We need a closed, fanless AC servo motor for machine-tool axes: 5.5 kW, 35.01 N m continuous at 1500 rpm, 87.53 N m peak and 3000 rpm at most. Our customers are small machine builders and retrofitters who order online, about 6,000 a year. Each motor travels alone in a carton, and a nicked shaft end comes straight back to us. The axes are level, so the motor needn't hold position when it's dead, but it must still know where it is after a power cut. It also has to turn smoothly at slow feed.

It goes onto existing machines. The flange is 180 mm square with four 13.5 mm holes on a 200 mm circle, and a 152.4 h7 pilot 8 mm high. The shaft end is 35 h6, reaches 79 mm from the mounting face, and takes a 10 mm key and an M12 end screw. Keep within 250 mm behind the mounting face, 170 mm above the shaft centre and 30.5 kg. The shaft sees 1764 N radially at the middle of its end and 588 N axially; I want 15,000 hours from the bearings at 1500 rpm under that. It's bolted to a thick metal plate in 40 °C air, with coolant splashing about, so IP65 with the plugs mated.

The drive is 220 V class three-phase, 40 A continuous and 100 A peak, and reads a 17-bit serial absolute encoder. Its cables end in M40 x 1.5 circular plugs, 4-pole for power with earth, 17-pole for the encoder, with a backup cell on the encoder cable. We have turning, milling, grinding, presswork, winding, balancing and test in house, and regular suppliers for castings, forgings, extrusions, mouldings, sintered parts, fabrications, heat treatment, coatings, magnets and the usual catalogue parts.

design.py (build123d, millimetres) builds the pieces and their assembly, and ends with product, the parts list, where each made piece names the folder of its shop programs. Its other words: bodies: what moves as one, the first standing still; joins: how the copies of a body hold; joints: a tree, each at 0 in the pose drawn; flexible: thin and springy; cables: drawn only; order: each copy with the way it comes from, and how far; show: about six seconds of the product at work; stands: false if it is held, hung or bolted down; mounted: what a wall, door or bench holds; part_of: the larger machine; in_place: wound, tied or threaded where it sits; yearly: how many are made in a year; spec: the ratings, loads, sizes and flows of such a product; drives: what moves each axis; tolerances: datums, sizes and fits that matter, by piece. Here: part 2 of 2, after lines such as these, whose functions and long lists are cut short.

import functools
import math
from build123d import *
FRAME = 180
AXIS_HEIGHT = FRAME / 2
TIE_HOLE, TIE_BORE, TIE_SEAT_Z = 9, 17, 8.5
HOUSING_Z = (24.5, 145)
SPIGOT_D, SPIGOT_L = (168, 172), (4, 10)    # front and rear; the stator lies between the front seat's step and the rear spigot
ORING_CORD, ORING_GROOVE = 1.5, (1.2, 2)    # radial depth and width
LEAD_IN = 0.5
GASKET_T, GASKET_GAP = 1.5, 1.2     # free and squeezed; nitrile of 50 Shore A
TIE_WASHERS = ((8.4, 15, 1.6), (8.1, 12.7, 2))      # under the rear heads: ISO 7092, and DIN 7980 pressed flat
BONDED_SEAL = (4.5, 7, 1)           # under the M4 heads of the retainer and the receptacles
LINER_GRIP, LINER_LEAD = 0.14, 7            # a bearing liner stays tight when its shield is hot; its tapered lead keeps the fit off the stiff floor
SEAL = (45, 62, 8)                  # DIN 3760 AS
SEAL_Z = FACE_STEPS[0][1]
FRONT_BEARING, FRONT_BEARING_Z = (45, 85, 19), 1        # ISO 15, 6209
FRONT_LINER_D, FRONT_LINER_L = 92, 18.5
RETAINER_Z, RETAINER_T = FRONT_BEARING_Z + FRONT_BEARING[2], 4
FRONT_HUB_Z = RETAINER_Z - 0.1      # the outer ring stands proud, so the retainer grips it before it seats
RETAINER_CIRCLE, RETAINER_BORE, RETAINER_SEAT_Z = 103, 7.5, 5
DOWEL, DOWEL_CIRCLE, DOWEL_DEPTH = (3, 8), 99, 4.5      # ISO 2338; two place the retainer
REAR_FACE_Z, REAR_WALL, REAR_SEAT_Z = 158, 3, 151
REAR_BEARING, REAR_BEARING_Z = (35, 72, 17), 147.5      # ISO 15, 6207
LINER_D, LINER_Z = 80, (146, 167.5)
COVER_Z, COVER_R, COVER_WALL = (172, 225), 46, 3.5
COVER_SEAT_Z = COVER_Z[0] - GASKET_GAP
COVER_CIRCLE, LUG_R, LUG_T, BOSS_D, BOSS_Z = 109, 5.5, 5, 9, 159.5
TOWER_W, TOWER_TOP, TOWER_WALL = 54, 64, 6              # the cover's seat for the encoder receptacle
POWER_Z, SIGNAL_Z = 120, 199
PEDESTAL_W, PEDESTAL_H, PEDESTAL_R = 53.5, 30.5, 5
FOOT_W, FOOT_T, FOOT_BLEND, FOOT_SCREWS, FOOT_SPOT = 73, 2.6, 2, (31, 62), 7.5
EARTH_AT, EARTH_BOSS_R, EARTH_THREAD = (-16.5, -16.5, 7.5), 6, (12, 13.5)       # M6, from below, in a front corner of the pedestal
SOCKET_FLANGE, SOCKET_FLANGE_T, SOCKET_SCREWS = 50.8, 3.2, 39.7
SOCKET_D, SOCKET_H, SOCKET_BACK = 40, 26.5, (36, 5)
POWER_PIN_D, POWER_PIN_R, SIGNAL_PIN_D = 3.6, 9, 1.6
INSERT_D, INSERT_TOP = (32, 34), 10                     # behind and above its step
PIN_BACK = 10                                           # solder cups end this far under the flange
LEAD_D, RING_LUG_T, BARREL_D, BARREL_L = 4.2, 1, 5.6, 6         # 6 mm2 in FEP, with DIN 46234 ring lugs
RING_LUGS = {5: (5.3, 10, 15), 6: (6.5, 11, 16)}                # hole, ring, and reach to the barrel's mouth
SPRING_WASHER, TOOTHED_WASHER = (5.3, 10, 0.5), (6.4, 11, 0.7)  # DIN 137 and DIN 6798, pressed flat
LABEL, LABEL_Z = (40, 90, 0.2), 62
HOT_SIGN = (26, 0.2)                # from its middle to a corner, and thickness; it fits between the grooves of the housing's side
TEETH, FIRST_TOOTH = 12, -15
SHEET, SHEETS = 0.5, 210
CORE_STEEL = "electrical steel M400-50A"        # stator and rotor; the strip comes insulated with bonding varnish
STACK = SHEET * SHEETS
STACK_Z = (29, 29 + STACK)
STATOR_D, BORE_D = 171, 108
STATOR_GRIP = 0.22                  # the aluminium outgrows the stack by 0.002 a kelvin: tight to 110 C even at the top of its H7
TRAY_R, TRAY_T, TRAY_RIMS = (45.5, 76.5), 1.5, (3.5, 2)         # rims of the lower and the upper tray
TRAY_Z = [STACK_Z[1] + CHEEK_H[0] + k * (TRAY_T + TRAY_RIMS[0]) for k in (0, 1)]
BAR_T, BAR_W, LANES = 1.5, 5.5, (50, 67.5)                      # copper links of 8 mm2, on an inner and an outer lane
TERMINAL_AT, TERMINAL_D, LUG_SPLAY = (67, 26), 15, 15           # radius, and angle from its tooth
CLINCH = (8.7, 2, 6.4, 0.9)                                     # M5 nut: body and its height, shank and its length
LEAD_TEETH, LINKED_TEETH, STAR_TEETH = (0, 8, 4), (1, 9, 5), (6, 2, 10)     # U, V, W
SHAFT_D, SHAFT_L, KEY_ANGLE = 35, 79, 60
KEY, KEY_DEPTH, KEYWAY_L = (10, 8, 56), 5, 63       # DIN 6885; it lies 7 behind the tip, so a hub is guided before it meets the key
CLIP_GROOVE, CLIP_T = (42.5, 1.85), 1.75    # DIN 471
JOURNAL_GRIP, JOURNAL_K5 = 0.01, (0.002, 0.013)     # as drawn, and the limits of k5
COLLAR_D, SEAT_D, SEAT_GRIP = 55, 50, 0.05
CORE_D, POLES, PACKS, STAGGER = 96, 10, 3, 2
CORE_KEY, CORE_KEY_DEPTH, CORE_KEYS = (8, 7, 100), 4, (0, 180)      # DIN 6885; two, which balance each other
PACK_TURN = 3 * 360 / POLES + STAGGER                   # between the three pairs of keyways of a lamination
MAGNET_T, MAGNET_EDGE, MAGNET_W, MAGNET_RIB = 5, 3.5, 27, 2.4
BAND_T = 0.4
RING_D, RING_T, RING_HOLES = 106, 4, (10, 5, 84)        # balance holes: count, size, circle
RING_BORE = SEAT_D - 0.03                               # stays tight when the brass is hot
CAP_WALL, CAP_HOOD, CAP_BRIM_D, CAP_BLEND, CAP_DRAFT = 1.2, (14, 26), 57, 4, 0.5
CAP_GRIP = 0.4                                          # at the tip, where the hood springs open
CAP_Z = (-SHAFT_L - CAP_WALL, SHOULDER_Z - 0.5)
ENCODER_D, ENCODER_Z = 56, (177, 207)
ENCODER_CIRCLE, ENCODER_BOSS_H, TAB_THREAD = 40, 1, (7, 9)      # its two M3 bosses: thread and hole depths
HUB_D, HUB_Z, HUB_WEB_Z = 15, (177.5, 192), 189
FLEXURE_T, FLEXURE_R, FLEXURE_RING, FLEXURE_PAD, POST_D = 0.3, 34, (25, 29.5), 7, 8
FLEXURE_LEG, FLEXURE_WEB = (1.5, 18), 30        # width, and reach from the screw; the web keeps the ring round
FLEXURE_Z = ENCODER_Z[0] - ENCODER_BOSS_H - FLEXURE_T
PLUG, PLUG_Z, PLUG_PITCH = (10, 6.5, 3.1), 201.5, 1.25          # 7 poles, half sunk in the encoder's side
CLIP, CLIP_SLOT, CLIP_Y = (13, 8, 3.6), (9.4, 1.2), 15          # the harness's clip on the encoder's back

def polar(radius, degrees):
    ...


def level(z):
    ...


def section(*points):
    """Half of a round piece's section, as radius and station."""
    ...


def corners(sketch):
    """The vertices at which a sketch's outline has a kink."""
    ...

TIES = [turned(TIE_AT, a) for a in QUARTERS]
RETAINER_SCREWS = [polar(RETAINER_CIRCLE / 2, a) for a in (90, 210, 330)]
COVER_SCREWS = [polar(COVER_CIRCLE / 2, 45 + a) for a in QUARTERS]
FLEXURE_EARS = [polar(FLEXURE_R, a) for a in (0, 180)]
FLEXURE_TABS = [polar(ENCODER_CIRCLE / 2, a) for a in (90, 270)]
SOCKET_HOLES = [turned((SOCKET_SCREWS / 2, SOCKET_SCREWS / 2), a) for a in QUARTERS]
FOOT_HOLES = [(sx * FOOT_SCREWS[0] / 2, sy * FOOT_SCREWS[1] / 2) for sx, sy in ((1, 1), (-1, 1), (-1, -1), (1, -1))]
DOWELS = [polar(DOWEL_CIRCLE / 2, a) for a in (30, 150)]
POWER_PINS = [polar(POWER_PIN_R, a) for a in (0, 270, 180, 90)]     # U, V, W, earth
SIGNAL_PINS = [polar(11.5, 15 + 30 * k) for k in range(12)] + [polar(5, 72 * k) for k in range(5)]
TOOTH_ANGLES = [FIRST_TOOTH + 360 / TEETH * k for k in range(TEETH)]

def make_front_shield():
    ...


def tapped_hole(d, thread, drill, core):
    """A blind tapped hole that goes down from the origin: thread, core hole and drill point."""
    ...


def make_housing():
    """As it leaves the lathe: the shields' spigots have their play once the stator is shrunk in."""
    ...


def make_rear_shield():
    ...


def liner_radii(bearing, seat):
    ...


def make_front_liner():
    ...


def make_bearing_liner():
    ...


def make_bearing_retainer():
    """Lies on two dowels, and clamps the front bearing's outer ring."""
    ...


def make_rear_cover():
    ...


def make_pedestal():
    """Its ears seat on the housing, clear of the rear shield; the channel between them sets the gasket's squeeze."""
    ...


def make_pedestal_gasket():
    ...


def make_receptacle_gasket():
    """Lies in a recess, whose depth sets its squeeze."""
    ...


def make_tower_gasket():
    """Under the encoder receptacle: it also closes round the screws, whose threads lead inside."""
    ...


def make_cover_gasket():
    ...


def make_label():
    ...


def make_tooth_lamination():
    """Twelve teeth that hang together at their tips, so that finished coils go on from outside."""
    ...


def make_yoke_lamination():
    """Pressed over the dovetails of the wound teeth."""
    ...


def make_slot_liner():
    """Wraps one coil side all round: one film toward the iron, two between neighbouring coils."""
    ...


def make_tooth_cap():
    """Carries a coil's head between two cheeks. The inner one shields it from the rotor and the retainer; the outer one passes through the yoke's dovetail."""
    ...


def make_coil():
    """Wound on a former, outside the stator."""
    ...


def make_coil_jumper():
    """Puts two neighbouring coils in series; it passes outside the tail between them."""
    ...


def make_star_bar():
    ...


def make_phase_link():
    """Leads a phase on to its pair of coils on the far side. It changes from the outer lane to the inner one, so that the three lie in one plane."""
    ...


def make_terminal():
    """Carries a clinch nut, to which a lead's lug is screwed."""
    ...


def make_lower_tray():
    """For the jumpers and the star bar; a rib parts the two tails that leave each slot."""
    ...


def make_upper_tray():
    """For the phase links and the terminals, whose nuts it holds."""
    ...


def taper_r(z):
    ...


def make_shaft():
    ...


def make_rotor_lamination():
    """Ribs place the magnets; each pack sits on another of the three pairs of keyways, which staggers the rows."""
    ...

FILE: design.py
def make_magnet():
    """Thin at its edges, for a sine-shaped field."""
    seat = CORE_D / 2 + 0.02
    edge, half = math.sqrt(seat ** 2 - (MAGNET_W / 2) ** 2), MAGNET_W / 2
    with BuildPart() as magnet:
        with BuildSketch():
            with BuildLine():
                ThreePointArc((edge, -half), (seat, 0), (edge, half))
                ThreePointArc((edge + MAGNET_EDGE, -half), (CORE_D / 2 + MAGNET_T, 0), (edge + MAGNET_EDGE, half))
                for y in (half, -half):
                    Line((edge, y), (edge + MAGNET_EDGE, y))
            make_face()
        extrude(amount=STACK / PACKS)
    return magnet.part


def make_ring(inside, outside, height):
    with BuildPart() as ring:
        with BuildSketch():
            Circle(outside / 2)
            Circle(inside / 2, mode=Mode.SUBTRACT)
        extrude(amount=height)
    return ring.part


def make_magnet_band():
    return make_ring(CORE_D + 2 * MAGNET_T, CORE_D + 2 * (MAGNET_T + BAND_T), STACK)


def make_balance_ring():
    """Its holes are opened up or plugged in balancing."""
    count, size, circle = RING_HOLES
    with BuildPart() as ring:
        add(make_ring(RING_BORE, RING_D, RING_T))
        chamfer(ring.edges().filter_by(GeomType.CIRCLE), LEAD_IN)
        with PolarLocations(circle / 2, count):
            Hole(size / 2)
    return ring.part


def cap_outline(inset):
    """The shaft cap at its closed end: a sleeve with a hood over the key."""
    width, reach = CAP_HOOD
    with BuildSketch() as outline:
        Circle((SHAFT_D - CAP_GRIP) / 2 + CAP_WALL - inset)
        with Locations(((reach - inset) / 2, 0)):
            RectangleRounded(reach - inset, width - 2 * inset, 4 - inset)
        fillet([v for v in outline.vertices() if abs(abs(v.Y) - (width / 2 - inset)) < 0.01 and v.X < SHAFT_D / 2 + 1], 2.5 + inset)
    return outline.sketch


def make_shaft_cap():
    end, mouth = CAP_Z
    with BuildPart() as cap:
        extrude(level(end) * cap_outline(0), amount=mouth - end, taper=-CAP_DRAFT)
        fillet(cap.edges().group_by(Axis.Z)[0], 1.5)
        with BuildSketch(Plane.XZ) as brim:
            sleeve, back = SHAFT_D / 2 + CAP_WALL, mouth - CAP_WALL
            Polygon((0, mouth), (CAP_BRIM_D / 2, mouth), (CAP_BRIM_D / 2, back), (sleeve, back), (sleeve, back - CAP_BLEND - 1), (0, back - CAP_BLEND - 1), align=None)
            fillet(brim.vertices().sort_by_distance((sleeve, back, 0))[0], CAP_BLEND)
            fillet(brim.vertices().sort_by_distance((CAP_BRIM_D / 2, back, 0))[0], CAP_WALL * 2 / 3)
        revolve(axis=Axis.Z)
        extrude(level(-SHAFT_L) * cap_outline(CAP_WALL), amount=mouth + SHAFT_L, taper=-CAP_DRAFT, mode=Mode.SUBTRACT)
    return cap.part


# ================================================================ encoder
def make_encoder():
    """The fixed part of the bought unit, with its two bosses, the way to the hub's screw, and the socket of its plug."""
    front, back = ENCODER_Z
    with BuildPart() as body:
        revolve(section((HUB_D / 2 + 0.03, front), (ENCODER_D / 2 - LEAD_IN, front), (ENCODER_D / 2, front + LEAD_IN), (ENCODER_D / 2, back - 1), (ENCODER_D / 2 - 1, back), (8 / 2, back),
                        (8 / 2, HUB_Z[1] + 0.05), (HUB_D / 2 + 0.03, HUB_Z[1] + 0.05)), Axis.Z)
        with Locations(*[Location((x, y, front - ENCODER_BOSS_H), (180, 0, 0)) for x, y in FLEXURE_TABS]):
            Cylinder(FLEXURE_PAD / 2 - 0.25, ENCODER_BOSS_H, align=(Align.CENTER, Align.CENTER, Align.MAX))
            add(tapped_hole(3, *TAB_THREAD, 2.5), mode=Mode.SUBTRACT)
        with Locations((0, ENCODER_D / 2, PLUG_Z)):
            Box(*PLUG, mode=Mode.SUBTRACT)
    return body.part


def make_encoder_hub():
    """The turning part of the bought unit: one screw draws it onto the shaft's taper."""
    front, back = HUB_Z
    with BuildPart() as hub:
        revolve(section((HUB_D / 2, front), (HUB_D / 2, back), (4.3 / 2, back), (4.3 / 2, HUB_WEB_Z), (taper_r(HUB_WEB_Z), HUB_WEB_Z), (taper_r(front + 0.3), front + 0.3),
                        (taper_r(front) + 0.3, front)), Axis.Z)
    return hub.part


def make_encoder_flexure():
    """A plate on two pairs of thin tangential legs, one pair to the shield and one to the encoder. Each pair gives one way, at 0.1 kN/mm; against turning it has 1000 N m/rad."""
    (inner, outer), (width, reach) = FLEXURE_RING, FLEXURE_LEG
    ear_leg, tab_leg = FLEXURE_R - FLEXURE_PAD / 2 + width, ENCODER_CIRCLE / 2 - FLEXURE_PAD / 2 + width
    with BuildPart() as flexure:
        with BuildSketch() as sheet:
            Circle(outer)
            with Locations((0, reach)):
                Rectangle(2 * ear_leg + width, 1.5 * (outer - inner), align=(Align.CENTER, Align.MIN))
            Circle(inner, mode=Mode.SUBTRACT)
            Rectangle(2 * inner, FLEXURE_WEB)
            Circle(HUB_D / 2, mode=Mode.SUBTRACT)
            for side in (1, -1):
                with Locations((side * ear_leg, reach / 2)):
                    Rectangle(width, reach)
                with Locations((0, side * tab_leg)):
                    Rectangle(reach + width, width, align=(Align.MIN, Align.CENTER))
            with Locations(*FLEXURE_EARS, *FLEXURE_TABS):
                Circle(FLEXURE_PAD / 2)
            fillet(corners(sheet), 0.4)
            with Locations(*FLEXURE_EARS, *FLEXURE_TABS):
                Circle(3.4 / 2, mode=Mode.SUBTRACT)
        extrude(amount=FLEXURE_T)
    return flexure.part


# ================================================================ bought parts
def make_screw(d, length):
    """ISO 4762."""
    head, socket = {3: (5.5, 2.5), 4: (7, 3), 6: (10, 5), 8: (13, 6)}[d]
    tip = min(0.12 * d, 0.6)
    with BuildPart() as screw:
        revolve(section((0, -length), (d / 2 - tip, -length), (d / 2, tip - length), (d / 2, 0), (head / 2, 0), (head / 2, 0.9 * d), (0.45 * head, d), (0, d)), Axis.Z)
        with BuildSketch(level(d)):
            RegularPolygon(socket / 2, 6, major_radius=False)
        extrude(amount=-0.55 * d, mode=Mode.SUBTRACT)
    return screw.part


def make_terminal_screw():
    """ISO 7045 M5 x 6."""
    with BuildPart() as screw:
        revolve(section((0, -6), (1.9, -6), (2.5, -5.4), (2.5, 0), (4.75, 0), (4.75, 1.7), (4.1, 2.8), (2.85, 3.7), (0, 3.7)), Axis.Z)
        with BuildSketch(level(3.7)):
            Rectangle(4.9, 1)
            Rectangle(1, 4.9)
        extrude(amount=-2, mode=Mode.SUBTRACT)
    return screw.part


def make_clinch_nut():
    body, height, shank, length = CLINCH
    with BuildPart() as nut:
        revolve(section((5 / 2, -length), (shank / 2, -length), (shank / 2, 0), (body / 2, 0), (body / 2, height), (5 / 2, height)), Axis.Z)
    return nut.part


def make_inner_ring(bore, outside, width):
    inner, outer, edge = bore / 2, (bore + 0.32 * (outside - bore)) / 2, 0.06 * width
    with BuildPart() as ring:
        revolve(section((inner + edge, 0), (outer, 0), (outer, width), (inner + edge, width), (inner, width - edge), (inner, edge)), Axis.Z)
        with Locations((0, 0, width / 2)):
            Torus((bore + outside) / 4, 0.15 * (outside - bore) + 0.02, mode=Mode.SUBTRACT)
    return ring.part


def make_outer_ring(bore, outside, width):
    inner, seal, outer, edge = (bore + 0.32 * (outside - bore)) / 2 + 0.05, (bore + 0.75 * (outside - bore)) / 2, outside / 2, 0.06 * width
    with BuildPart() as ring:
        revolve(section((inner, 0.3), (seal, 0.3), (seal, 0), (outer - edge, 0), (outer, edge), (outer, width - edge), (outer - edge, width), (seal, width), (seal, width - 0.3),
                        (inner, width - 0.3)), Axis.Z)
        with Locations((0, 0, width / 2)):
            Torus((bore + outside) / 4, 0.15 * (outside - bore))
    return ring.part


def make_oil_seal():
    lip, case, width = SEAL[0] / 2 - 0.2, SEAL[1] / 2 + 0.12, SEAL[2]
    with BuildPart() as seal:
        revolve(section((case, 0), (case, width), (case - 1.8, width), (case - 1.8, 1.8), (lip + 3, 1.8), (lip + 3.2, width - 1.5), (lip + 1, width - 1.5), (lip, width - 2.5), (lip + 1.5, 3),
                        (lip + 0.2, 1.6), (lip + 1.5, 0)), Axis.Z)
    return seal.part


def make_circlip():
    groove_r = CLIP_GROOVE[0] / 2
    with BuildPart() as clip:
        with BuildSketch():
            with Locations((-1, 0)):
                Circle(groove_r + 3.7)
            with Locations((groove_r + 3, 0)):
                RectangleRounded(6.5, 14, 2)
            Circle(groove_r, mode=Mode.SUBTRACT)
            with Locations((groove_r + 3, 0)):
                Rectangle(10, 2, mode=Mode.SUBTRACT)
                with GridLocations(0, 8, 1, 2):
                    Circle(1.25, mode=Mode.SUBTRACT)
        extrude(amount=CLIP_T)
    return clip.part


def make_wave_washer():
    """Four waves, 4.2 high when free and 200 N in its gap of 3; drawn 0.2 into each seat."""
    strip, height = 0.8, LINER_Z[1] - REAR_BEARING_Z - REAR_BEARING[2] + 0.4
    rise = (height - strip) / 2
    rims = [Edge.make_spline([(*polar(r, a), rise * (1 + polar(1, 4 * a)[0])) for a in range(0, 360, 15)], periodic=True) for r in (31.5, 35.5)]
    with BuildPart() as washer:
        add(Solid.extrude(Face.make_surface_from_curves(*rims), (0, 0, strip)))
    return washer.part


def make_o_ring(bore):
    with BuildPart() as ring:
        Torus((bore + ORING_CORD) / 2, ORING_CORD / 2)
    return ring.part


def make_key(width, height, length):
    """Lies on x = 0, from z = 0 to its length."""
    with BuildPart() as key:
        with BuildSketch(Plane.YZ):
            with Locations((0, length / 2)):
                SlotOverall(length, width, rotation=90)
        extrude(amount=height)
    return key.part


def make_receptacle():
    """The shell; the flange's underside is at z = 0."""
    top, (back_d, back), (small, large) = SOCKET_FLANGE_T + SOCKET_H, SOCKET_BACK, INSERT_D
    crests = [p for z in range(10) for p in ((SOCKET_D / 2 - 0.6, top - 18 + 1.5 * z), (SOCKET_D / 2, top - 17.4 + 1.5 * z), (SOCKET_D / 2, top - 17.1 + 1.5 * z))]
    with BuildPart() as shell:
        with BuildSketch():
            RectangleRounded(SOCKET_FLANGE, SOCKET_FLANGE, 5)
            with Locations(*SOCKET_HOLES):
                Circle(4.4 / 2, mode=Mode.SUBTRACT)
        extrude(amount=SOCKET_FLANGE_T)
        revolve(section((0, -back), (back_d / 2, -back), (back_d / 2, 0), (SOCKET_D / 2, 0), (SOCKET_D / 2, top - 18.6), *crests, (SOCKET_D / 2 - 0.6, top - 3), (SOCKET_D / 2 - 0.6, top - 2),
                        (SOCKET_D / 2, top - 1.8), (SOCKET_D / 2, top - 0.6), (SOCKET_D / 2 - 0.6, top), (0, top)), Axis.Z)
        revolve(section((0, -back), (small / 2, -back), (small / 2, 0), (large / 2, 0), (large / 2, top), (0, top)), Axis.Z, mode=Mode.SUBTRACT)
        with Locations((-large / 2, 0, INSERT_TOP)):        # polarising key
            Box(3, 3, top - INSERT_TOP - 2, align=(Align.CENTER, Align.CENTER, Align.MIN))
    return shell.part


def make_insert(pins, pin_d):
    """The receptacle's insulator."""
    (small, large), back = (d / 2 - 0.02 for d in INSERT_D), SOCKET_BACK[1]
    with BuildPart() as insert:
        revolve(section((0, -back), (small, -back), (small, 0), (large, 0), (large, INSERT_TOP), (0, INSERT_TOP)), Axis.Z)
        with Locations(*pins):
            Hole(pin_d / 2)
    return insert.part


def make_contact(d):
    """A pin, held in the insert between its solder cup and a bead."""
    back = SOCKET_BACK[1]
    with BuildPart() as contact:
        revolve(section((0, -PIN_BACK), (0.8 * d, -PIN_BACK), (0.8 * d, -back), (d / 2, -back), (d / 2, INSERT_TOP), (0.75 * d, INSERT_TOP), (d / 2, INSERT_TOP + 1.5),
                        (d / 2, 24), (d / 4, 25), (0, 25)), Axis.Z)
    return contact.part


def make_ring_lug(screw):
    """Its crimped barrel points along X."""
    hole, ring, reach = RING_LUGS[screw]
    with BuildPart() as lug:
        with BuildSketch():
            Circle(ring / 2)
            Rectangle(reach - 1, BARREL_D - 1, align=(Align.MIN, Align.CENTER))
            Circle(hole / 2, mode=Mode.SUBTRACT)
        extrude(amount=RING_LUG_T)
        with BuildSketch(Plane.YZ.offset(reach)):
            with Locations((0, BARREL_D / 2 + 0.05)):
                Circle(BARREL_D / 2)
        extrude(amount=-BARREL_L)
    return lug.part


def make_dowel():
    with BuildPart() as dowel:
        Cylinder(DOWEL[0] / 2, DOWEL[1], align=(Align.CENTER, Align.CENTER, Align.MIN))
        chamfer(dowel.edges().filter_by(GeomType.CIRCLE), 0.3)
    return dowel.part


def make_harness_clip():
    """The wires slip in through a slit at one side."""
    with BuildPart() as clip:
        Box(*CLIP, align=(Align.CENTER, Align.CENTER, Align.MIN))
        with Locations((0, 0, CLIP[2] / 2)):
            Box(CLIP_SLOT[0], CLIP[1], CLIP_SLOT[1], mode=Mode.SUBTRACT)
            Box(CLIP[0], CLIP[1], CLIP_SLOT[1] / 2, align=(Align.MIN, Align.CENTER, Align.MAX), mode=Mode.SUBTRACT)
    return clip.part


def make_hot_sign():
    """A yellow triangle; its print is not drawn."""
    reach, thickness = HOT_SIGN
    with BuildPart() as sign:
        with BuildSketch() as triangle:
            Polygon(*[polar(reach, a) for a in (90, 210, 330)], align=None)
            fillet(triangle.vertices(), 2)
        extrude(amount=thickness)
    return sign.part


def make_plug():
    width, depth, height = PLUG
    with BuildPart() as plug:
        Box(width + 0.04, depth, height)
    return plug.part


# ================================================================ places
MOTOR = Plane((0, 0, AXIS_HEIGHT), x_dir=(0, 1, 0), z_dir=(1, 0, 0)).location
ROTOR = MOTOR * Rot(0, 0, KEY_ANGLE)
FLIP = Rot(180, 0, 0)
PEDESTAL = Pos(POWER_Z, 0, FRAME + GASKET_GAP)
POWER = PEDESTAL * Pos(0, 0, PEDESTAL_H)
SIGNAL = Pos(SIGNAL_Z, 0, AXIS_HEIGHT + TOWER_TOP)
EARTH = PEDESTAL * Pos(*EARTH_AT) * Rot(0, 0, math.degrees(math.atan2(POWER_PINS[3][1] - EARTH_AT[1], POWER_PINS[3][0] - EARTH_AT[0]))) * FLIP


def at(z, x=0, y=0, angle=0):
    return MOTOR * Pos(x, y, z) * Rot(0, 0, angle)


def on_rotor(z, x=0, angle=0):
    return ROTOR * Pos(x, 0, z) * Rot(0, 0, angle)


def on_tray(tray, tooth):
    return at(TRAY_Z[tray] + TRAY_T, angle=TOOTH_ANGLES[tooth])


# U, V, W: on the terminal's top, with X toward its lead
TERMINALS = [on_tray(1, tooth) * Rot(0, 0, TERMINAL_AT[1]) * Pos(TERMINAL_AT[0], 0, BAR_T) * Rot(0, 0, side * (90 - LUG_SPLAY)) for tooth, side in zip(LEAD_TEETH, (1, -1, -1))]

if __name__ == "__main__":
    tooth_lamination, yoke_lamination, rotor_lamination, magnet = make_tooth_lamination(), make_yoke_lamination(), make_rotor_lamination(), make_magnet()
    slot_liner, tooth_cap, coil = make_slot_liner(), make_tooth_cap(), make_coil()
    jumper, phase_link, terminal = make_coil_jumper(), make_phase_link(), make_terminal()
    clinch_nut, ring_lug, spring_washer, terminal_screw = make_clinch_nut(), make_ring_lug(5), make_ring(*SPRING_WASHER), make_terminal_screw()
    balance_ring, receptacle = make_balance_ring(), make_receptacle()
    dowel, core_key, bonded_seal, hot_sign = make_dowel(), make_key(*CORE_KEY), make_ring(*BONDED_SEAL), make_hot_sign()
    rear_washer, lock_washer = (make_ring(*size) for size in TIE_WASHERS)
    power_contact, signal_contact = make_contact(POWER_PIN_D), make_contact(SIGNAL_PIN_D)
    m8x30, m8x25, m4x20, m4x12, m4x10, m3x5 = (make_screw(*size) for size in ((8, 30), (8, 25), (4, 20), (4, 12), (4, 10), (3, 5)))
    assembly = Compound(children=[
        MOTOR * make_housing(),  # Housing-1
        MOTOR * make_front_shield(),  # Front shield-1
        MOTOR * make_rear_shield(),  # Rear shield-1
        MOTOR * make_rear_cover(),  # Rear cover-1
        PEDESTAL * make_pedestal(),  # Pedestal-1
        at(FRONT_BEARING_Z + FRONT_LINER_L) * FLIP * make_front_liner(),  # Front liner-1
        at(LINER_Z[0]) * make_bearing_liner(),  # Bearing liner-1
        at(RETAINER_Z) * make_bearing_retainer(),  # Bearing retainer-1
        *[at(FRONT_HUB_Z - DOWEL_DEPTH, *p) * dowel for p in DOWELS],  # Retainer dowel
        *[at(STACK_Z[0] + SHEET * k) * tooth_lamination for k in range(SHEETS)],  # Tooth lamination
        *[at(STACK_Z[0] + SHEET * k) * yoke_lamination for k in range(SHEETS)],  # Yoke lamination
        *[at(sum(STACK_Z) / 2, angle=a) * turn * slot_liner for a in TOOTH_ANGLES for turn in (Location(), FLIP)],  # Slot liner
        *[at(z, angle=a) * turn * tooth_cap for a in TOOTH_ANGLES for z, turn in zip(STACK_Z, (FLIP, Location()))],  # Tooth cap
        *[at(STACK_Z[0], angle=a) * coil for a in TOOTH_ANGLES],  # Coil
        at(TRAY_Z[0]) * make_lower_tray(),  # Lower tray-1
        at(TRAY_Z[1]) * make_upper_tray(),  # Upper tray-1
        *[on_tray(0, tooth) * jumper for tooth in range(0, TEETH, 2)],  # Coil jumper
        on_tray(0, min(STAR_TEETH)) * make_star_bar(),  # Star bar-1
        *[on_tray(1, tooth) * phase_link for tooth in LINKED_TEETH],  # Phase link
        *[on_tray(1, tooth) * terminal for tooth in LEAD_TEETH],  # Terminal
        *[place * Pos(0, 0, -BAR_T) * FLIP * clinch_nut for place in TERMINALS],  # Terminal nut
        *[place * ring_lug for place in TERMINALS],  # Lead lug
        *[place * Pos(0, 0, RING_LUG_T) * spring_washer for place in TERMINALS],  # Terminal washer
        *[place * Pos(0, 0, RING_LUG_T + SPRING_WASHER[2]) * terminal_screw for place in TERMINALS],  # Terminal screw
        ROTOR * make_shaft(),  # Shaft-1
        on_rotor(KEYWAY_L - KEY[2] - SHAFT_L, SHAFT_D / 2 - KEY_DEPTH) * make_key(*KEY),  # Output key-1
        *[on_rotor(0, angle=a) * Pos(SEAT_D / 2 - CORE_KEY_DEPTH, 0, (sum(STACK_Z) - CORE_KEY[2]) / 2) * core_key for a in CORE_KEYS],  # Core key
        *[on_rotor(STACK_Z[0] + SHEET * k, angle=-PACK_TURN * (k * PACKS // SHEETS)) * rotor_lamination for k in range(SHEETS)],  # Rotor lamination
        *[on_rotor(STACK_Z[0] + STACK / PACKS * row, angle=360 / POLES * k - STAGGER * row) * magnet for row in range(PACKS) for k in range(POLES)],  # Magnet
        on_rotor(STACK_Z[0]) * make_magnet_band(),  # Magnet band-1
        *[on_rotor(z) * balance_ring for z in (STACK_Z[0] - RING_T, STACK_Z[1])],  # Balance ring
        ROTOR * make_shaft_cap(),  # Shaft cap-1
        on_rotor(FRONT_BEARING_Z) * make_inner_ring(*FRONT_BEARING),  # Front bearing inner ring-1
        at(FRONT_BEARING_Z) * make_outer_ring(*FRONT_BEARING),  # Front bearing outer ring-1
        on_rotor(REAR_BEARING_Z) * make_inner_ring(*REAR_BEARING),  # Rear bearing inner ring-1
        at(REAR_BEARING_Z) * make_outer_ring(*REAR_BEARING),  # Rear bearing outer ring-1
        on_rotor(FRONT_BEARING_Z - CLIP_T) * make_circlip(),  # Circlip-1
        at(REAR_BEARING_Z + REAR_BEARING[2] - 0.2) * make_wave_washer(),  # Wave washer-1
        at(SEAL_Z) * make_oil_seal(),  # Oil seal-1
        at(HOUSING_Z[0] + ORING_GROOVE[1] / 2) * make_o_ring(SPIGOT_D[0]),  # Front O-ring-1
        at(HOUSING_Z[1] - ORING_GROOVE[1] / 2) * make_o_ring(SPIGOT_D[1]),  # Rear O-ring-1
        MOTOR * make_encoder(),  # Encoder-1
        ROTOR * make_encoder_hub(),  # Encoder hub-1
        at(FLEXURE_Z) * make_encoder_flexure(),  # Encoder flexure-1
        at(PLUG_Z, 0, ENCODER_D / 2) * make_plug(),  # Encoder plug-1
        at(ENCODER_Z[1], 0, CLIP_Y) * make_harness_clip(),  # Harness clip-1
        at(COVER_SEAT_Z) * make_cover_gasket(),  # Cover gasket-1
        Pos(POWER_Z, 0, FRAME) * make_pedestal_gasket(),  # Pedestal gasket-1
        POWER * Pos(0, 0, -GASKET_GAP) * make_receptacle_gasket(),  # Receptacle gasket-1
        SIGNAL * Pos(0, 0, -GASKET_GAP) * make_tower_gasket(),  # Tower gasket-1
        POWER * receptacle,  # Power receptacle-1
        POWER * make_insert(POWER_PINS, POWER_PIN_D),  # Power insert-1
        *[POWER * Pos(*p) * power_contact for p in POWER_PINS],  # Power contact
        SIGNAL * receptacle,  # Encoder receptacle-1
        SIGNAL * make_insert(SIGNAL_PINS, SIGNAL_PIN_D),  # Encoder insert-1
        *[SIGNAL * Pos(*p) * signal_contact for p in SIGNAL_PINS],  # Encoder contact
        EARTH * make_ring_lug(6),  # Earth lug-1
        EARTH * Pos(0, 0, RING_LUG_T) * make_ring(*TOOTHED_WASHER),  # Earth washer-1
        EARTH * Pos(0, 0, RING_LUG_T + TOOTHED_WASHER[2]) * make_screw(6, 12),  # Earth screw-1
        Pos(LABEL_Z, 0, FRAME) * make_label(),  # Label-1
        *[Plane((sum(HOUSING_Z) / 2, side * FRAME / 2, AXIS_HEIGHT), x_dir=(-side, 0, 0), z_dir=(0, side, 0)).location * hot_sign for side in (1, -1)],  # Hot-surface sign
        *[at(TIE_SEAT_Z, *p) * FLIP * m8x30 for p in TIES],  # Front screw
        *[at(REAR_SEAT_Z, *p) * rear_washer for p in TIES],  # Rear washer
        *[at(REAR_SEAT_Z + TIE_WASHERS[0][2], *p) * lock_washer for p in TIES],  # Rear lock washer
        *[at(REAR_SEAT_Z + TIE_WASHERS[0][2] + TIE_WASHERS[1][2], *p) * m8x25 for p in TIES],  # Rear screw
        *[at(RETAINER_SEAT_Z, *p) * FLIP * bonded_seal for p in RETAINER_SCREWS],  # Sealing washer
        *[place * Pos(*p, SOCKET_FLANGE_T) * bonded_seal for place in (POWER, SIGNAL) for p in SOCKET_HOLES],  # Sealing washer
        *[at(RETAINER_SEAT_Z - BONDED_SEAL[2], *p) * FLIP * m4x20 for p in RETAINER_SCREWS],  # Retainer screw
        *[at(COVER_Z[0] + LUG_T, *p) * m4x12 for p in COVER_SCREWS],  # Cover screw
        *[PEDESTAL * Pos(*p, FOOT_T) * m4x10 for p in FOOT_HOLES],  # Pedestal screw
        *[POWER * Pos(*p, SOCKET_FLANGE_T + BONDED_SEAL[2]) * m4x10 for p in SOCKET_HOLES],  # Receptacle screw
        *[SIGNAL * Pos(*p, SOCKET_FLANGE_T + BONDED_SEAL[2]) * m4x12 for p in SOCKET_HOLES],  # Tower screw
        on_rotor(HUB_Z[1]) * m4x12,  # Hub screw-1
        *[at(FLEXURE_Z, *p) * FLIP * m3x5 for p in FLEXURE_TABS],  # Flexure screw
        *[at(FLEXURE_Z + FLEXURE_T, *p) * m3x5 for p in FLEXURE_EARS],  # Flexure screw
    ])


# ================================================================ product
def copies(name, count, first=1):
    return [f"{name}-{k}" for k in range(first, first + count)]


def made(folder, material, finish, **more):
    return {"folder": folder, "material": material, "finish": finish, **more}


def steps(names, way, travel):
    """One step for each copy, or list of copies."""
    return [{"put": name if isinstance(name, list) else [name], "from": way, "travel": travel} for name in names]


def packs(name, sheets):
    """A stack is built in packs, sheet on sheet."""
    size = SHEETS // PACKS
    return [{"group": f"{name} {k + 1}", "steps": [{"put": [sheets[size * k]]}, *steps(sheets[size * k + 1:size * (k + 1)], REAR, 1)]} for k in range(PACKS)]


def outward(angle, length=1):
    return [0, *polar(length, angle)]


def dressed_coil(k):
    """A coil takes a cap into each head, through its window, and a liner round each side."""
    caps = [{"put": [cap], "path": [[side * 20, 0, 0], outward(TOOTH_ANGLES[k], -30)]} for cap, side in zip(copies("Tooth cap", 2, 2 * k + 1), (1, -1))]
    return {"group": f"coil {k + 1}", "steps": [{"put": [COILS[k]]}, *caps, {"put": copies("Slot liner", 2, 2 * k + 1), "in_place": "wound"}]}


def way(place, point, heading):
    """A cable's point and direction, given in the frame of that place."""
    start = (place * Pos(*point)).position
    return ["frame", list(start), list(((place * Pos(*point) * Pos(*heading)).position - start).normalized())]


def lead(pin, lug, screw, via):
    """A power lead from its solder cup into the barrel of its lug, through places given as across, up and station."""
    (_, cup, down), (_, mouth, inward) = way(POWER, (*pin, -PIN_BACK), (0, 0, -1)), way(lug, (RING_LUGS[screw][2], 0, BARREL_D / 2), (-1, 0, 0))
    path = Edge.make_spline([Vector(cup), *[at(z, x, y).position for x, y, z in via], Vector(mouth)], tangents=[Vector(down), Vector(inward)], scale=False)
    count = math.ceil(path.length / LEAD_D)
    return [["frame", list(path @ (k / count)), list(path % (k / count))] for k in range(count + 1)]


def harness(k, pin):
    """One wire from the plug, back through the clip, and in a loop that lets the cover come off, to its pin."""
    x, plug_end, through, loop = PLUG_PITCH * (3 - k), (ENCODER_D + PLUG[1]) / 2, ENCODER_Z[1] + CLIP[2] / 2, 4
    return [way(MOTOR, (x, plug_end, PLUG_Z), (0, 1, 0)), way(MOTOR, (x, plug_end + loop, (PLUG_Z + through) / 2), (0, 0, 1)), way(MOTOR, (x, plug_end, through), (0, -1, 0)),
            way(MOTOR, (x, -CLIP_Y, through), (0, -1, 0)), way(MOTOR, (x, -CLIP_Y - loop, through + loop), (0, 0, 1)), way(MOTOR, (x, -CLIP_Y, through + 2 * loop), (0, 1, 0)),
            way(MOTOR, (x, plug_end, through + 2 * loop), (0, 1, 0)), way(SIGNAL, (*SIGNAL_PINS[pin], -PIN_BACK), UP)]


FRONT, REAR, UP, DOWN = [-1, 0, 0], [1, 0, 0], [0, 0, 1], [0, 0, -1]
TOOTH_SHEETS, YOKE_SHEETS, ROTOR_SHEETS = (copies(f"{name} lamination", SHEETS) for name in ("Tooth", "Yoke", "Rotor"))
MAGNETS, COILS = copies("Magnet", POLES * PACKS), copies("Coil", TEETH)
RATED_TORQUE, PEAK_TORQUE = 35.01, 87.53
PAINT = "black paint"
POWER_UNIT = "circular receptacle M40x1.5, 4 pins, 600 V 75 A, IP65, conductive black zinc-nickel shell"
SIGNAL_UNIT = "circular receptacle M40x1.5, 17 pins, 13 A, IP65, conductive black zinc-nickel shell"
ENCODER_UNIT = "optical absolute encoder 56 x 30, 17 bits a turn and 16 bits of turns, 9 mm 1:10 taper hub, 5 V 0.15 A, RS-485, 3.6 V back-up, 6000 rpm, 105 C"

# U, V, W and earth; no bend is tighter than three diameters
LEAD_WAYS = ([(5, 95, 133), (11, 87, 137), (27, 76, 140), (40, 69, 143), (57, 55, 155), (60, 50, 158)],
             [(-9, 98, 125), (-14, 85, 137), (-21, 79, 140), (-35, 72, 142), (-65, 45, 148), (-73, 32, 148), (-79, 11, 149), (-70, -38, 153), (-56, -54, 158)],
             [(0, 105.5, 112.5), (-0.5, 100, 117.5), (0.5, 93.5, 131), (0.5, 86, 137), (-4, 80, 142.5), (-14, 78, 153.5), (-20, 76, 157)],
             [(7.5, 103.5, 119), (4, 98.5, 116.5)])
HARNESS = zip(("red", "black", "blue", "#203070", "green", "#205020", "grey"), (2, 1, 13, 12, 16, 10, 9))

product = {
    "name": "AC servo motor, 180 flange, 5.5 kW",
    "yearly": 6000,
    "pieces": {
        "Housing": made("housing", "aluminium 6063-T6", PAINT),
        "Front shield": made("front_shield", "aluminium A356", PAINT),
        "Rear shield": made("rear_shield", "aluminium A380", PAINT),
        "Rear cover": made("rear_cover", "aluminium A380", PAINT),
        "Pedestal": made("pedestal", "aluminium A380", PAINT),
        "Front liner": made("front_liner", "steel C45", "steel"),
        "Bearing liner": made("bearing_liner", "steel C45", "steel"),
        "Bearing retainer": made("bearing_retainer", "structural steel S355", "zinc steel"),
        "Tooth lamination": made("tooth_lamination", CORE_STEEL, "steel"),
        "Yoke lamination": made("yoke_lamination", CORE_STEEL, "steel"),
        "Slot liner": made("slot_liner", "PET", "#e8dfc0 plastic", flexible=True),
        "Tooth cap": made("tooth_cap", "PPS-GF40", "#8a6a40 plastic"),
        "Coil": made("coil", "copper", "copper"),

        "Lower tray": made("lower_tray", "PPS-GF40", "#8a6a40 plastic"),
        "Upper tray": made("upper_tray", "PPS-GF40", "#8a6a40 plastic"),
        "Coil jumper": made("coil_jumper", "copper", "copper"),
        "Phase link": made("phase_link", "copper", "copper"),
        "Star bar": made("star_bar", "copper", "copper"),
        "Terminal": made("terminal", "copper", "copper"),
        "Shaft": made("shaft", "steel C45", "steel"),
        "Rotor lamination": made("rotor_lamination", CORE_STEEL, "steel"),
        "Balance ring": made("balance_ring", "brass C360", "brass"),
        "Shaft cap": made("shaft_cap", "LDPE", "#0a84c8 plastic", flexible=True),
        "Encoder flexure": made("encoder_flexure", "stainless spring steel 301", "stainless steel", flexible=True),
        "Cover gasket": made("cover_gasket", "rubber NBR", "black rubber"),
        "Pedestal gasket": made("pedestal_gasket", "rubber NBR", "black rubber"),
        "Receptacle gasket": made("receptacle_gasket", "rubber NBR", "black rubber"),
        "Tower gasket": made("tower_gasket", "rubber NBR", "black rubber"),
        "Label": made("label", "PET", "#c4cadf plastic"),
        "Magnet": {"bought": f"arc magnet NdFeB N48UH {MAGNET_W} x 35 x {MAGNET_T}, nickel plated", "material": "steel", "finish": "nickel", "grams": 32.3},
        "Magnet band": {"bought": "aramid filament with epoxy, wound 0.4 thick", "material": "aramid", "finish": "#c8a838 plastic", "grams": 19, "flexible": True},
        "Output key": {"bought": "parallel key DIN 6885 A 10 x 8 x 56", "material": "steel", "finish": "steel"},
        "Core key": {"bought": "parallel key DIN 6885 A 8 x 7 x 100", "material": "steel", "finish": "steel"},
        "Retainer dowel": {"bought": f"ISO2338 {DOWEL[0]}x{DOWEL[1]}"},
        "Front bearing inner ring": {"bought": "ball bearing 6209-2RS 45 x 85 x 19", "material": "steel", "finish": "steel", "grams": 130},
        "Front bearing outer ring": {"bought": "ball bearing 6209-2RS 45 x 85 x 19", "material": "steel", "finish": "steel", "grams": 290},
        "Rear bearing inner ring": {"bought": "ball bearing 6207-2RS 35 x 72 x 17", "material": "steel", "finish": "steel", "grams": 85},
        "Rear bearing outer ring": {"bought": "ball bearing 6207-2RS 35 x 72 x 17", "material": "steel", "finish": "steel", "grams": 205},
        "Circlip": {"bought": "circlip DIN 471 45 x 1.75", "material": "spring steel", "finish": "blackened steel", "flexible": True},
        "Wave washer": {"bought": "wave spring washer 63 x 71 x 0.8, 200 N, for a 6207", "material": "spring steel", "finish": "blackened steel", "flexible": True},
        "Oil seal": {"bought": "oil seal DIN 3760 AS 45 x 62 x 8 NBR", "material": "rubber NBR", "finish": "black rubber", "grams": 18},
        "Front O-ring": {"bought": f"ORING {SPIGOT_D[0]}x{ORING_CORD}", "material": "rubber NBR"},
        "Rear O-ring": {"bought": f"ORING {SPIGOT_D[1]}x{ORING_CORD}", "material": "rubber NBR"},
        "Sealing washer": {"bought": "bonded washer M4 4.5 x 7 x 1, steel with a nitrile lip", "material": "steel", "finish": "blackened steel"},
        "Encoder": {"bought": ENCODER_UNIT, "material": "aluminium", "finish": "aluminium", "grams": 150,
                    "threads": [{"male": False, "d": 3, "pitch": 0.5, "from": [x, y, FLEXURE_Z + FLEXURE_T], "to": [x, y, FLEXURE_Z + FLEXURE_T + TAB_THREAD[0]]} for x, y in FLEXURE_TABS]},
        "Encoder hub": {"bought": ENCODER_UNIT, "material": "stainless steel", "finish": "stainless steel", "grams": 15},
        "Encoder plug": {"bought": "keyed plug JST GHR-07V, 7 poles", "material": "PA6", "finish": "white plastic", "grams": 0.2},
        "Harness clip": {"bought": "self-adhesive flat cable clip 13 x 8", "material": "PA6", "finish": "white plastic", "grams": 0.3},
        "Hot-surface sign": {"bought": "self-adhesive warning sign ISO 7010 W017, hot surface, 45 mm wide", "material": "PET", "finish": "#f0c000 plastic"},
        "Power receptacle": {"bought": POWER_UNIT, "material": "aluminium", "finish": "blackened steel", "grams": 45},
        "Power insert": {"bought": POWER_UNIT, "material": "bakelite", "finish": "black plastic", "grams": 18},
        "Power contact": {"bought": POWER_UNIT, "material": "brass", "finish": "gold"},
        "Encoder receptacle": {"bought": SIGNAL_UNIT, "material": "aluminium", "finish": "blackened steel", "grams": 45},
        "Encoder insert": {"bought": SIGNAL_UNIT, "material": "bakelite", "finish": "black plastic", "grams": 18},
        "Encoder contact": {"bought": SIGNAL_UNIT, "material": "brass", "finish": "gold"},
        "Lead lug": {"bought": "ring terminal DIN 46234 6 mm2 M5", "material": "copper", "finish": "tin"},
        "Terminal nut": {"bought": "CLINCH M5"},
        "Terminal washer": {"bought": "DIN137 M5"},
        "Terminal screw": {"bought": "ISO7045 M5x6"},
        "Earth lug": {"bought": "ring terminal DIN 46234 6 mm2 M6, earth", "material": "copper", "finish": "tin"},
        "Earth washer": {"bought": "toothed lock washer DIN 6798 A 6.4", "material": "spring steel", "finish": "zinc steel"},
        "Earth screw": {"bought": "ISO4762 M6x12"},
        "Rear washer": {"bought": "small washer ISO 7092 8.4 x 15 x 1.6, captive on its screw", "material": "steel", "finish": "blackened steel"},
        "Rear lock washer": {"bought": "lock washer DIN 7980 8.1 x 12.7 x 2, captive on its screw", "material": "steel", "finish": "blackened steel"},
        # all the other screws are locked by a patch of medium thread locker
        "Front screw": {"bought": "ISO4762 M8x30", "finish": "blackened steel"},
        "Rear screw": {"bought": "ISO4762 M8x25", "finish": "blackened steel"},
        "Retainer screw": {"bought": "ISO4762 M4x20", "finish": "blackened steel"},
        "Cover screw": {"bought": "ISO4762 M4x12", "finish": "blackened steel"},
        "Pedestal screw": {"bought": "ISO4762 M4x10", "finish": "blackened steel"},
        "Receptacle screw": {"bought": "ISO4762 M4x10", "finish": "blackened steel"},
        "Tower screw": {"bought": "ISO4762 M4x12", "finish": "blackened steel"},
        "Hub screw": {"bought": "ISO4762 M4x12"},
        "Flexure screw": {"bought": "ISO4762 M3x5"},
    },
    "bodies": {
        "frame": ["Housing-1"],
        "rotor": ["Shaft-1", "Output key-1", *copies("Core key", 2), *ROTOR_SHEETS, *MAGNETS, "Magnet band-1", *copies("Balance ring", 2), "Shaft cap-1", "Front bearing inner ring-1",
                  "Rear bearing inner ring-1", "Circlip-1", "Encoder hub-1", "Hub screw-1"],
    },
    "joins": [
        *[[sheet, "Housing-1", "press"] for sheet in YOKE_SHEETS],
        *[[teeth, yoke, "press"] for teeth, yoke in zip(TOOTH_SHEETS, YOKE_SHEETS)],
        *[[sheet, "Shaft-1", "press"] for sheet in ROTOR_SHEETS],
        *[[ring, "Shaft-1", "press"] for ring in ("Balance ring-1", "Balance ring-2", "Front bearing inner ring-1", "Rear bearing inner ring-1", "Output key-1")],
        *[[piece, "Front shield-1", "press"] for piece in ("Front liner-1", "Oil seal-1", *copies("Retainer dowel", len(DOWELS)))],
        ["Bearing liner-1", "Rear shield-1", "press"], ["Shaft cap-1", "Shaft-1", "clamp"],
        *[[liner, TOOTH_SHEETS[0], "glue"] for liner in copies("Slot liner", 2 * TEETH)],
        *[[cap, TOOTH_SHEETS[-(k % 2)], "glue"] for k, cap in enumerate(copies("Tooth cap", 2 * TEETH))],
        *[[coil, liner, "glue"] for coil, liner in zip(COILS, copies("Slot liner", 2 * TEETH)[::2])],
        ["Lower tray-1", "Tooth cap-2", "glue"], ["Upper tray-1", "Lower tray-1", "glue"],
        # each tail is soldered into its eye with tin-silver, 221 C, which the PPS trays and caps bear; the solder conducts, trays and resin carry
        *[[f"Coil jumper-{k // 2 + 1}", coil, "solder"] for k, coil in enumerate(COILS)],
        *[["Star bar-1", COILS[tooth], "solder"] for tooth in STAR_TEETH],
        *[[link, COILS[(tooth + far) % TEETH], "solder"] for link, tooth in zip(copies("Phase link", 3), LINKED_TEETH) for far in (0, TEETH // 2)],
        *[[terminal, COILS[tooth], "solder"] for terminal, tooth in zip(copies("Terminal", 3), LEAD_TEETH)],
        *[[nut, terminal, "press"] for nut, terminal in zip(copies("Terminal nut", 3), copies("Terminal", 3))],
        *[[magnet, ROTOR_SHEETS[(2 * (k // POLES) + 1) * SHEETS // (2 * PACKS)], "glue"] for k, magnet in enumerate(MAGNETS)],
        ["Magnet band-1", "Magnet-1", "glue"],
        # self-adhesive
        *[[sign, "Housing-1", "glue"] for sign in copies("Hot-surface sign", 2)],
        ["Label-1", "Housing-1", "glue"], ["Pedestal gasket-1", "Housing-1", "glue"], ["Cover gasket-1", "Rear shield-1", "glue"], ["Harness clip-1", "Encoder-1", "glue"],
        ["Encoder plug-1", "Encoder-1", "press"],
        # as sold, the inserts are bonded into their shells
        ["Power insert-1", "Power receptacle-1", "glue"], ["Encoder insert-1", "Encoder receptacle-1", "glue"],
    ],
    "joints": [{"name": "shaft", "type": "hinge", "on": "frame", "moves": "rotor", "at": [0, 0, AXIS_HEIGHT], "axis": REAR}],
    "drives": [{"joint": "shaft", "by": ["Tooth lamination-1", "Magnet-1"], "rated": RATED_TORQUE, "peak": PEAK_TORQUE, "speed": 3000 * 6, "brake": False}],
    # Rails, all from the servo drive in its cabinet, which also holds the stop circuit and the winding's overload model, and removes the torque:
    #   U, V, W  220 V class, 40 A rated, 100 A peak: power receptacle, 6 mm2 leads, screw terminals, four coils in series for each phase, star bar
    #   earth    power receptacle, 6 mm2 lead, M6 screw in the pedestal; receptacle shells, housing, shields and cover are screwed to it or each other on bare seats
    #   5 V      0.15 A: encoder receptacle, harness, encoder; its RS-485 pair goes to the drive's feedback input
    #   3.6 V    20 uA from the cell on the encoder cable: the same harness, the encoder's turn counter
    # The leads are fine-stranded, in FEP for 200 C. They are soldered and sleeved in the receptacle on the bench, and laced to the trays; sleeves and lacing are not drawn
    "cables": [
        *[{"d": LEAD_D, "finish": f"{colour} rubber", "through": lead(pin, lug, screw, via)}
          for colour, pin, lug, screw, via in zip(("red", "white", "black", "#80b020"), POWER_PINS, (*TERMINALS, EARTH), (5, 5, 5, 6), LEAD_WAYS)],
        # 5 V, 0 V, data pair, battery pair, screen
        *[{"d": 1, "finish": f"{colour} rubber", "through": harness(k, pin)} for k, (colour, pin) in enumerate(HARNESS)],
    ],
    "order": [
        *packs("tooth pack", TOOTH_SHEETS), *packs("yoke pack", YOKE_SHEETS), *packs("rotor pack", ROTOR_SHEETS),
        *[dressed_coil(k) for k in range(TEETH)],
        *[{"group": f"terminal {k}", "steps": [{"put": [f"Terminal-{k}"]}, *steps([f"Terminal nut-{k}"], FRONT, 5)]} for k in (1, 2, 3)],
        {"group": "stator", "steps": [
            {"put": ["@tooth pack 1"]}, *steps(["@tooth pack 2", "@tooth pack 3"], REAR, 2),
            *[{"put": [f"@coil {k + 1}"], "from": outward(angle), "travel": 30} for k, angle in enumerate(TOOTH_ANGLES)],
            *steps(["@yoke pack 3", "@yoke pack 2", "@yoke pack 1"], FRONT, 120),
            *steps(["Lower tray-1", copies("Coil jumper", TEETH // 2), "Star bar-1", "Upper tray-1", copies("Phase link", 3), "@terminal 1", "@terminal 2", "@terminal 3"], REAR, 12)]},
        # both shields are heated to 160 C for their liners
        {"group": "front end", "steps": [
            {"put": ["Front shield-1"]},
            *steps(["Front liner-1", copies("Retainer dowel", len(DOWELS)), ["Front bearing inner ring-1", "Front bearing outer ring-1"], "Bearing retainer-1", "Front O-ring-1"], REAR, 30),
            *steps([copies("Sealing washer", 3), copies("Retainer screw", 3)], FRONT, 35)]},
        {"group": "rotor", "steps": [
            {"put": ["Shaft-1"]}, *steps(["Balance ring-1"], REAR, 170),
            *[{"put": [key], "from": outward(KEY_ANGLE + angle), "travel": 10} for key, angle in zip(copies("Core key", 2), CORE_KEYS)],
            *steps(["@rotor pack 1", "@rotor pack 2", "@rotor pack 3", "Balance ring-2"], REAR, 165),
            *[{"put": [magnet], "from": outward(KEY_ANGLE + 360 / POLES * k - STAGGER * (k // POLES)), "travel": 10} for k, magnet in enumerate(MAGNETS)],
            {"put": ["Magnet band-1"], "in_place": "wound"},
            *steps([["Rear bearing inner ring-1", "Rear bearing outer ring-1"]], REAR, 45),
            # a sleeve through the seal's seat presses on the front bearing's inner ring
            *steps(["@front end", "Circlip-1"], FRONT, 110)]},
        {"group": "rear end", "steps": [{"put": ["Rear shield-1"]}, *steps(["Bearing liner-1", "Wave washer-1", "Rear O-ring-1"], FRONT, 35)]},
        {"group": "pedestal", "steps": [
            {"put": ["Pedestal-1"]},
            *steps(["Receptacle gasket-1", ["Power receptacle-1", "Power insert-1", *copies("Power contact", 4)], copies("Sealing washer", 4, 4), copies("Receptacle screw", 4)], UP, 45),
            *steps(["Earth lug-1", "Earth washer-1", "Earth screw-1"], DOWN, 25)]},
        {"group": "encoder", "steps": [{"put": ["Encoder-1", "Encoder hub-1"]}, *steps(["Encoder flexure-1", copies("Flexure screw", 2)], FRONT, 10), *steps(["Harness clip-1"], REAR, 5)]},
        {"group": "cover", "steps": [
            {"put": ["Rear cover-1"]},
            *steps(["Tower gasket-1", ["Encoder receptacle-1", "Encoder insert-1", *copies("Encoder contact", len(SIGNAL_PINS))], copies("Sealing washer", 4, 8),
                    copies("Tower screw", 4)], UP, 45)]},
        # the housing is heated to 160 C for the stator, and a fixture guides the rotor against the magnets' pull
        {"put": ["Housing-1"]}, *steps(["@stator"], REAR, 135), *steps(["@rotor"], FRONT, 170), *steps([copies("Front screw", 4)], FRONT, 40),
        # the three leads go down through the window, lug first, and are screwed to their terminals while the rear is open
        *steps(["Pedestal gasket-1", "@pedestal", copies("Pedestal screw", 4)], UP, 20),
        *steps([copies("Lead lug", 3), copies("Terminal washer", 3), copies("Terminal screw", 3)], REAR, 15),
        *steps(["@rear end", copies("Rear washer", 4), copies("Rear lock washer", 4), copies("Rear screw", 4)], REAR, 55), *steps(["Oil seal-1"], FRONT, 80),
        *steps(["@encoder", "Hub screw-1", copies("Flexure screw", 2, 3)], REAR, 40), *steps(["Encoder plug-1"], UP, 10),
        *steps(["Cover gasket-1", "@cover", copies("Cover screw", 4)], REAR, 60), *steps(["Label-1"], UP, 10),
        *steps(["Hot-surface sign-1"], outward(0), 10), *steps(["Hot-surface sign-2"], outward(180), 10),
        *steps(["Output key-1"], outward(KEY_ANGLE), 10), *steps(["Shaft cap-1"], FRONT, 75),
    ],
    "show": [{"move": {"shaft": 90}, "seconds": 0.8}, {"move": {"shaft": 180}, "seconds": 0.8}, {"move": {"shaft": -180}, "seconds": 1.4},
             {"move": {"shaft": 1080}, "seconds": 3, "steady": True}],
    # ground on the shaft: the end h6, both journals k5, the core's seat js6; the other bands keep the shrink fits tight when hot
    "tolerances": {
        "Shaft": {"features": [{"at": [0, SHAFT_D / 2, -SHAFT_L / 2], "size": "h6"}, {"at": [0, (SEAT_D + SEAT_GRIP) / 2, sum(STACK_Z) / 2], "size": "js6"},
                               *[{"at": [0, (bore + JOURNAL_GRIP) / 2, z + width / 2], "size": [round(limit - JOURNAL_GRIP, 3) for limit in JOURNAL_K5]}
                                 for (bore, _, width), z in ((FRONT_BEARING, FRONT_BEARING_Z), (REAR_BEARING, REAR_BEARING_Z))]]},
        **{name: {"features": [{"at": [radius, 0, LINER_LEAD], "size": size} for radius, size in zip(liner_radii(bearing, seat), ("H6", "h6"))]}
           for name, bearing, seat in (("Front liner", FRONT_BEARING, FRONT_LINER_D), ("Bearing liner", REAR_BEARING, LINER_D))},
        "Front shield": {"features": [{"at": [FRONT_LINER_D / 2, 0, FRONT_BEARING_Z + FRONT_LINER_L / 2], "size": "H7"}]},
        "Yoke lamination": {"features": [{"at": [(STATOR_D + STATOR_GRIP) / 2, 0, SHEET / 2], "size": [0, 0.06]}]},
    },
    "stands": False, "mounted": ["Front shield-1"], "part_of": "machine tool axis",
    "spec": {"grams": 30500, "volts": 220, "watts": 5500, "ip": 65,
             "mates": [["Front shield-1", "PCD 200"]],
             "loads": [{"on": "Shaft-1", "newtons": 1764, "way": [0, 0, -1], "at": [-SHAFT_L / 2, 0, AXIS_HEIGHT]},
                       {"on": "Shaft-1", "newtons": 588, "way": REAR, "at": [-SHAFT_L, 0, AXIS_HEIGHT]},
                       {"joint": "shaft", "newton_metres": PEAK_TORQUE}]},
}
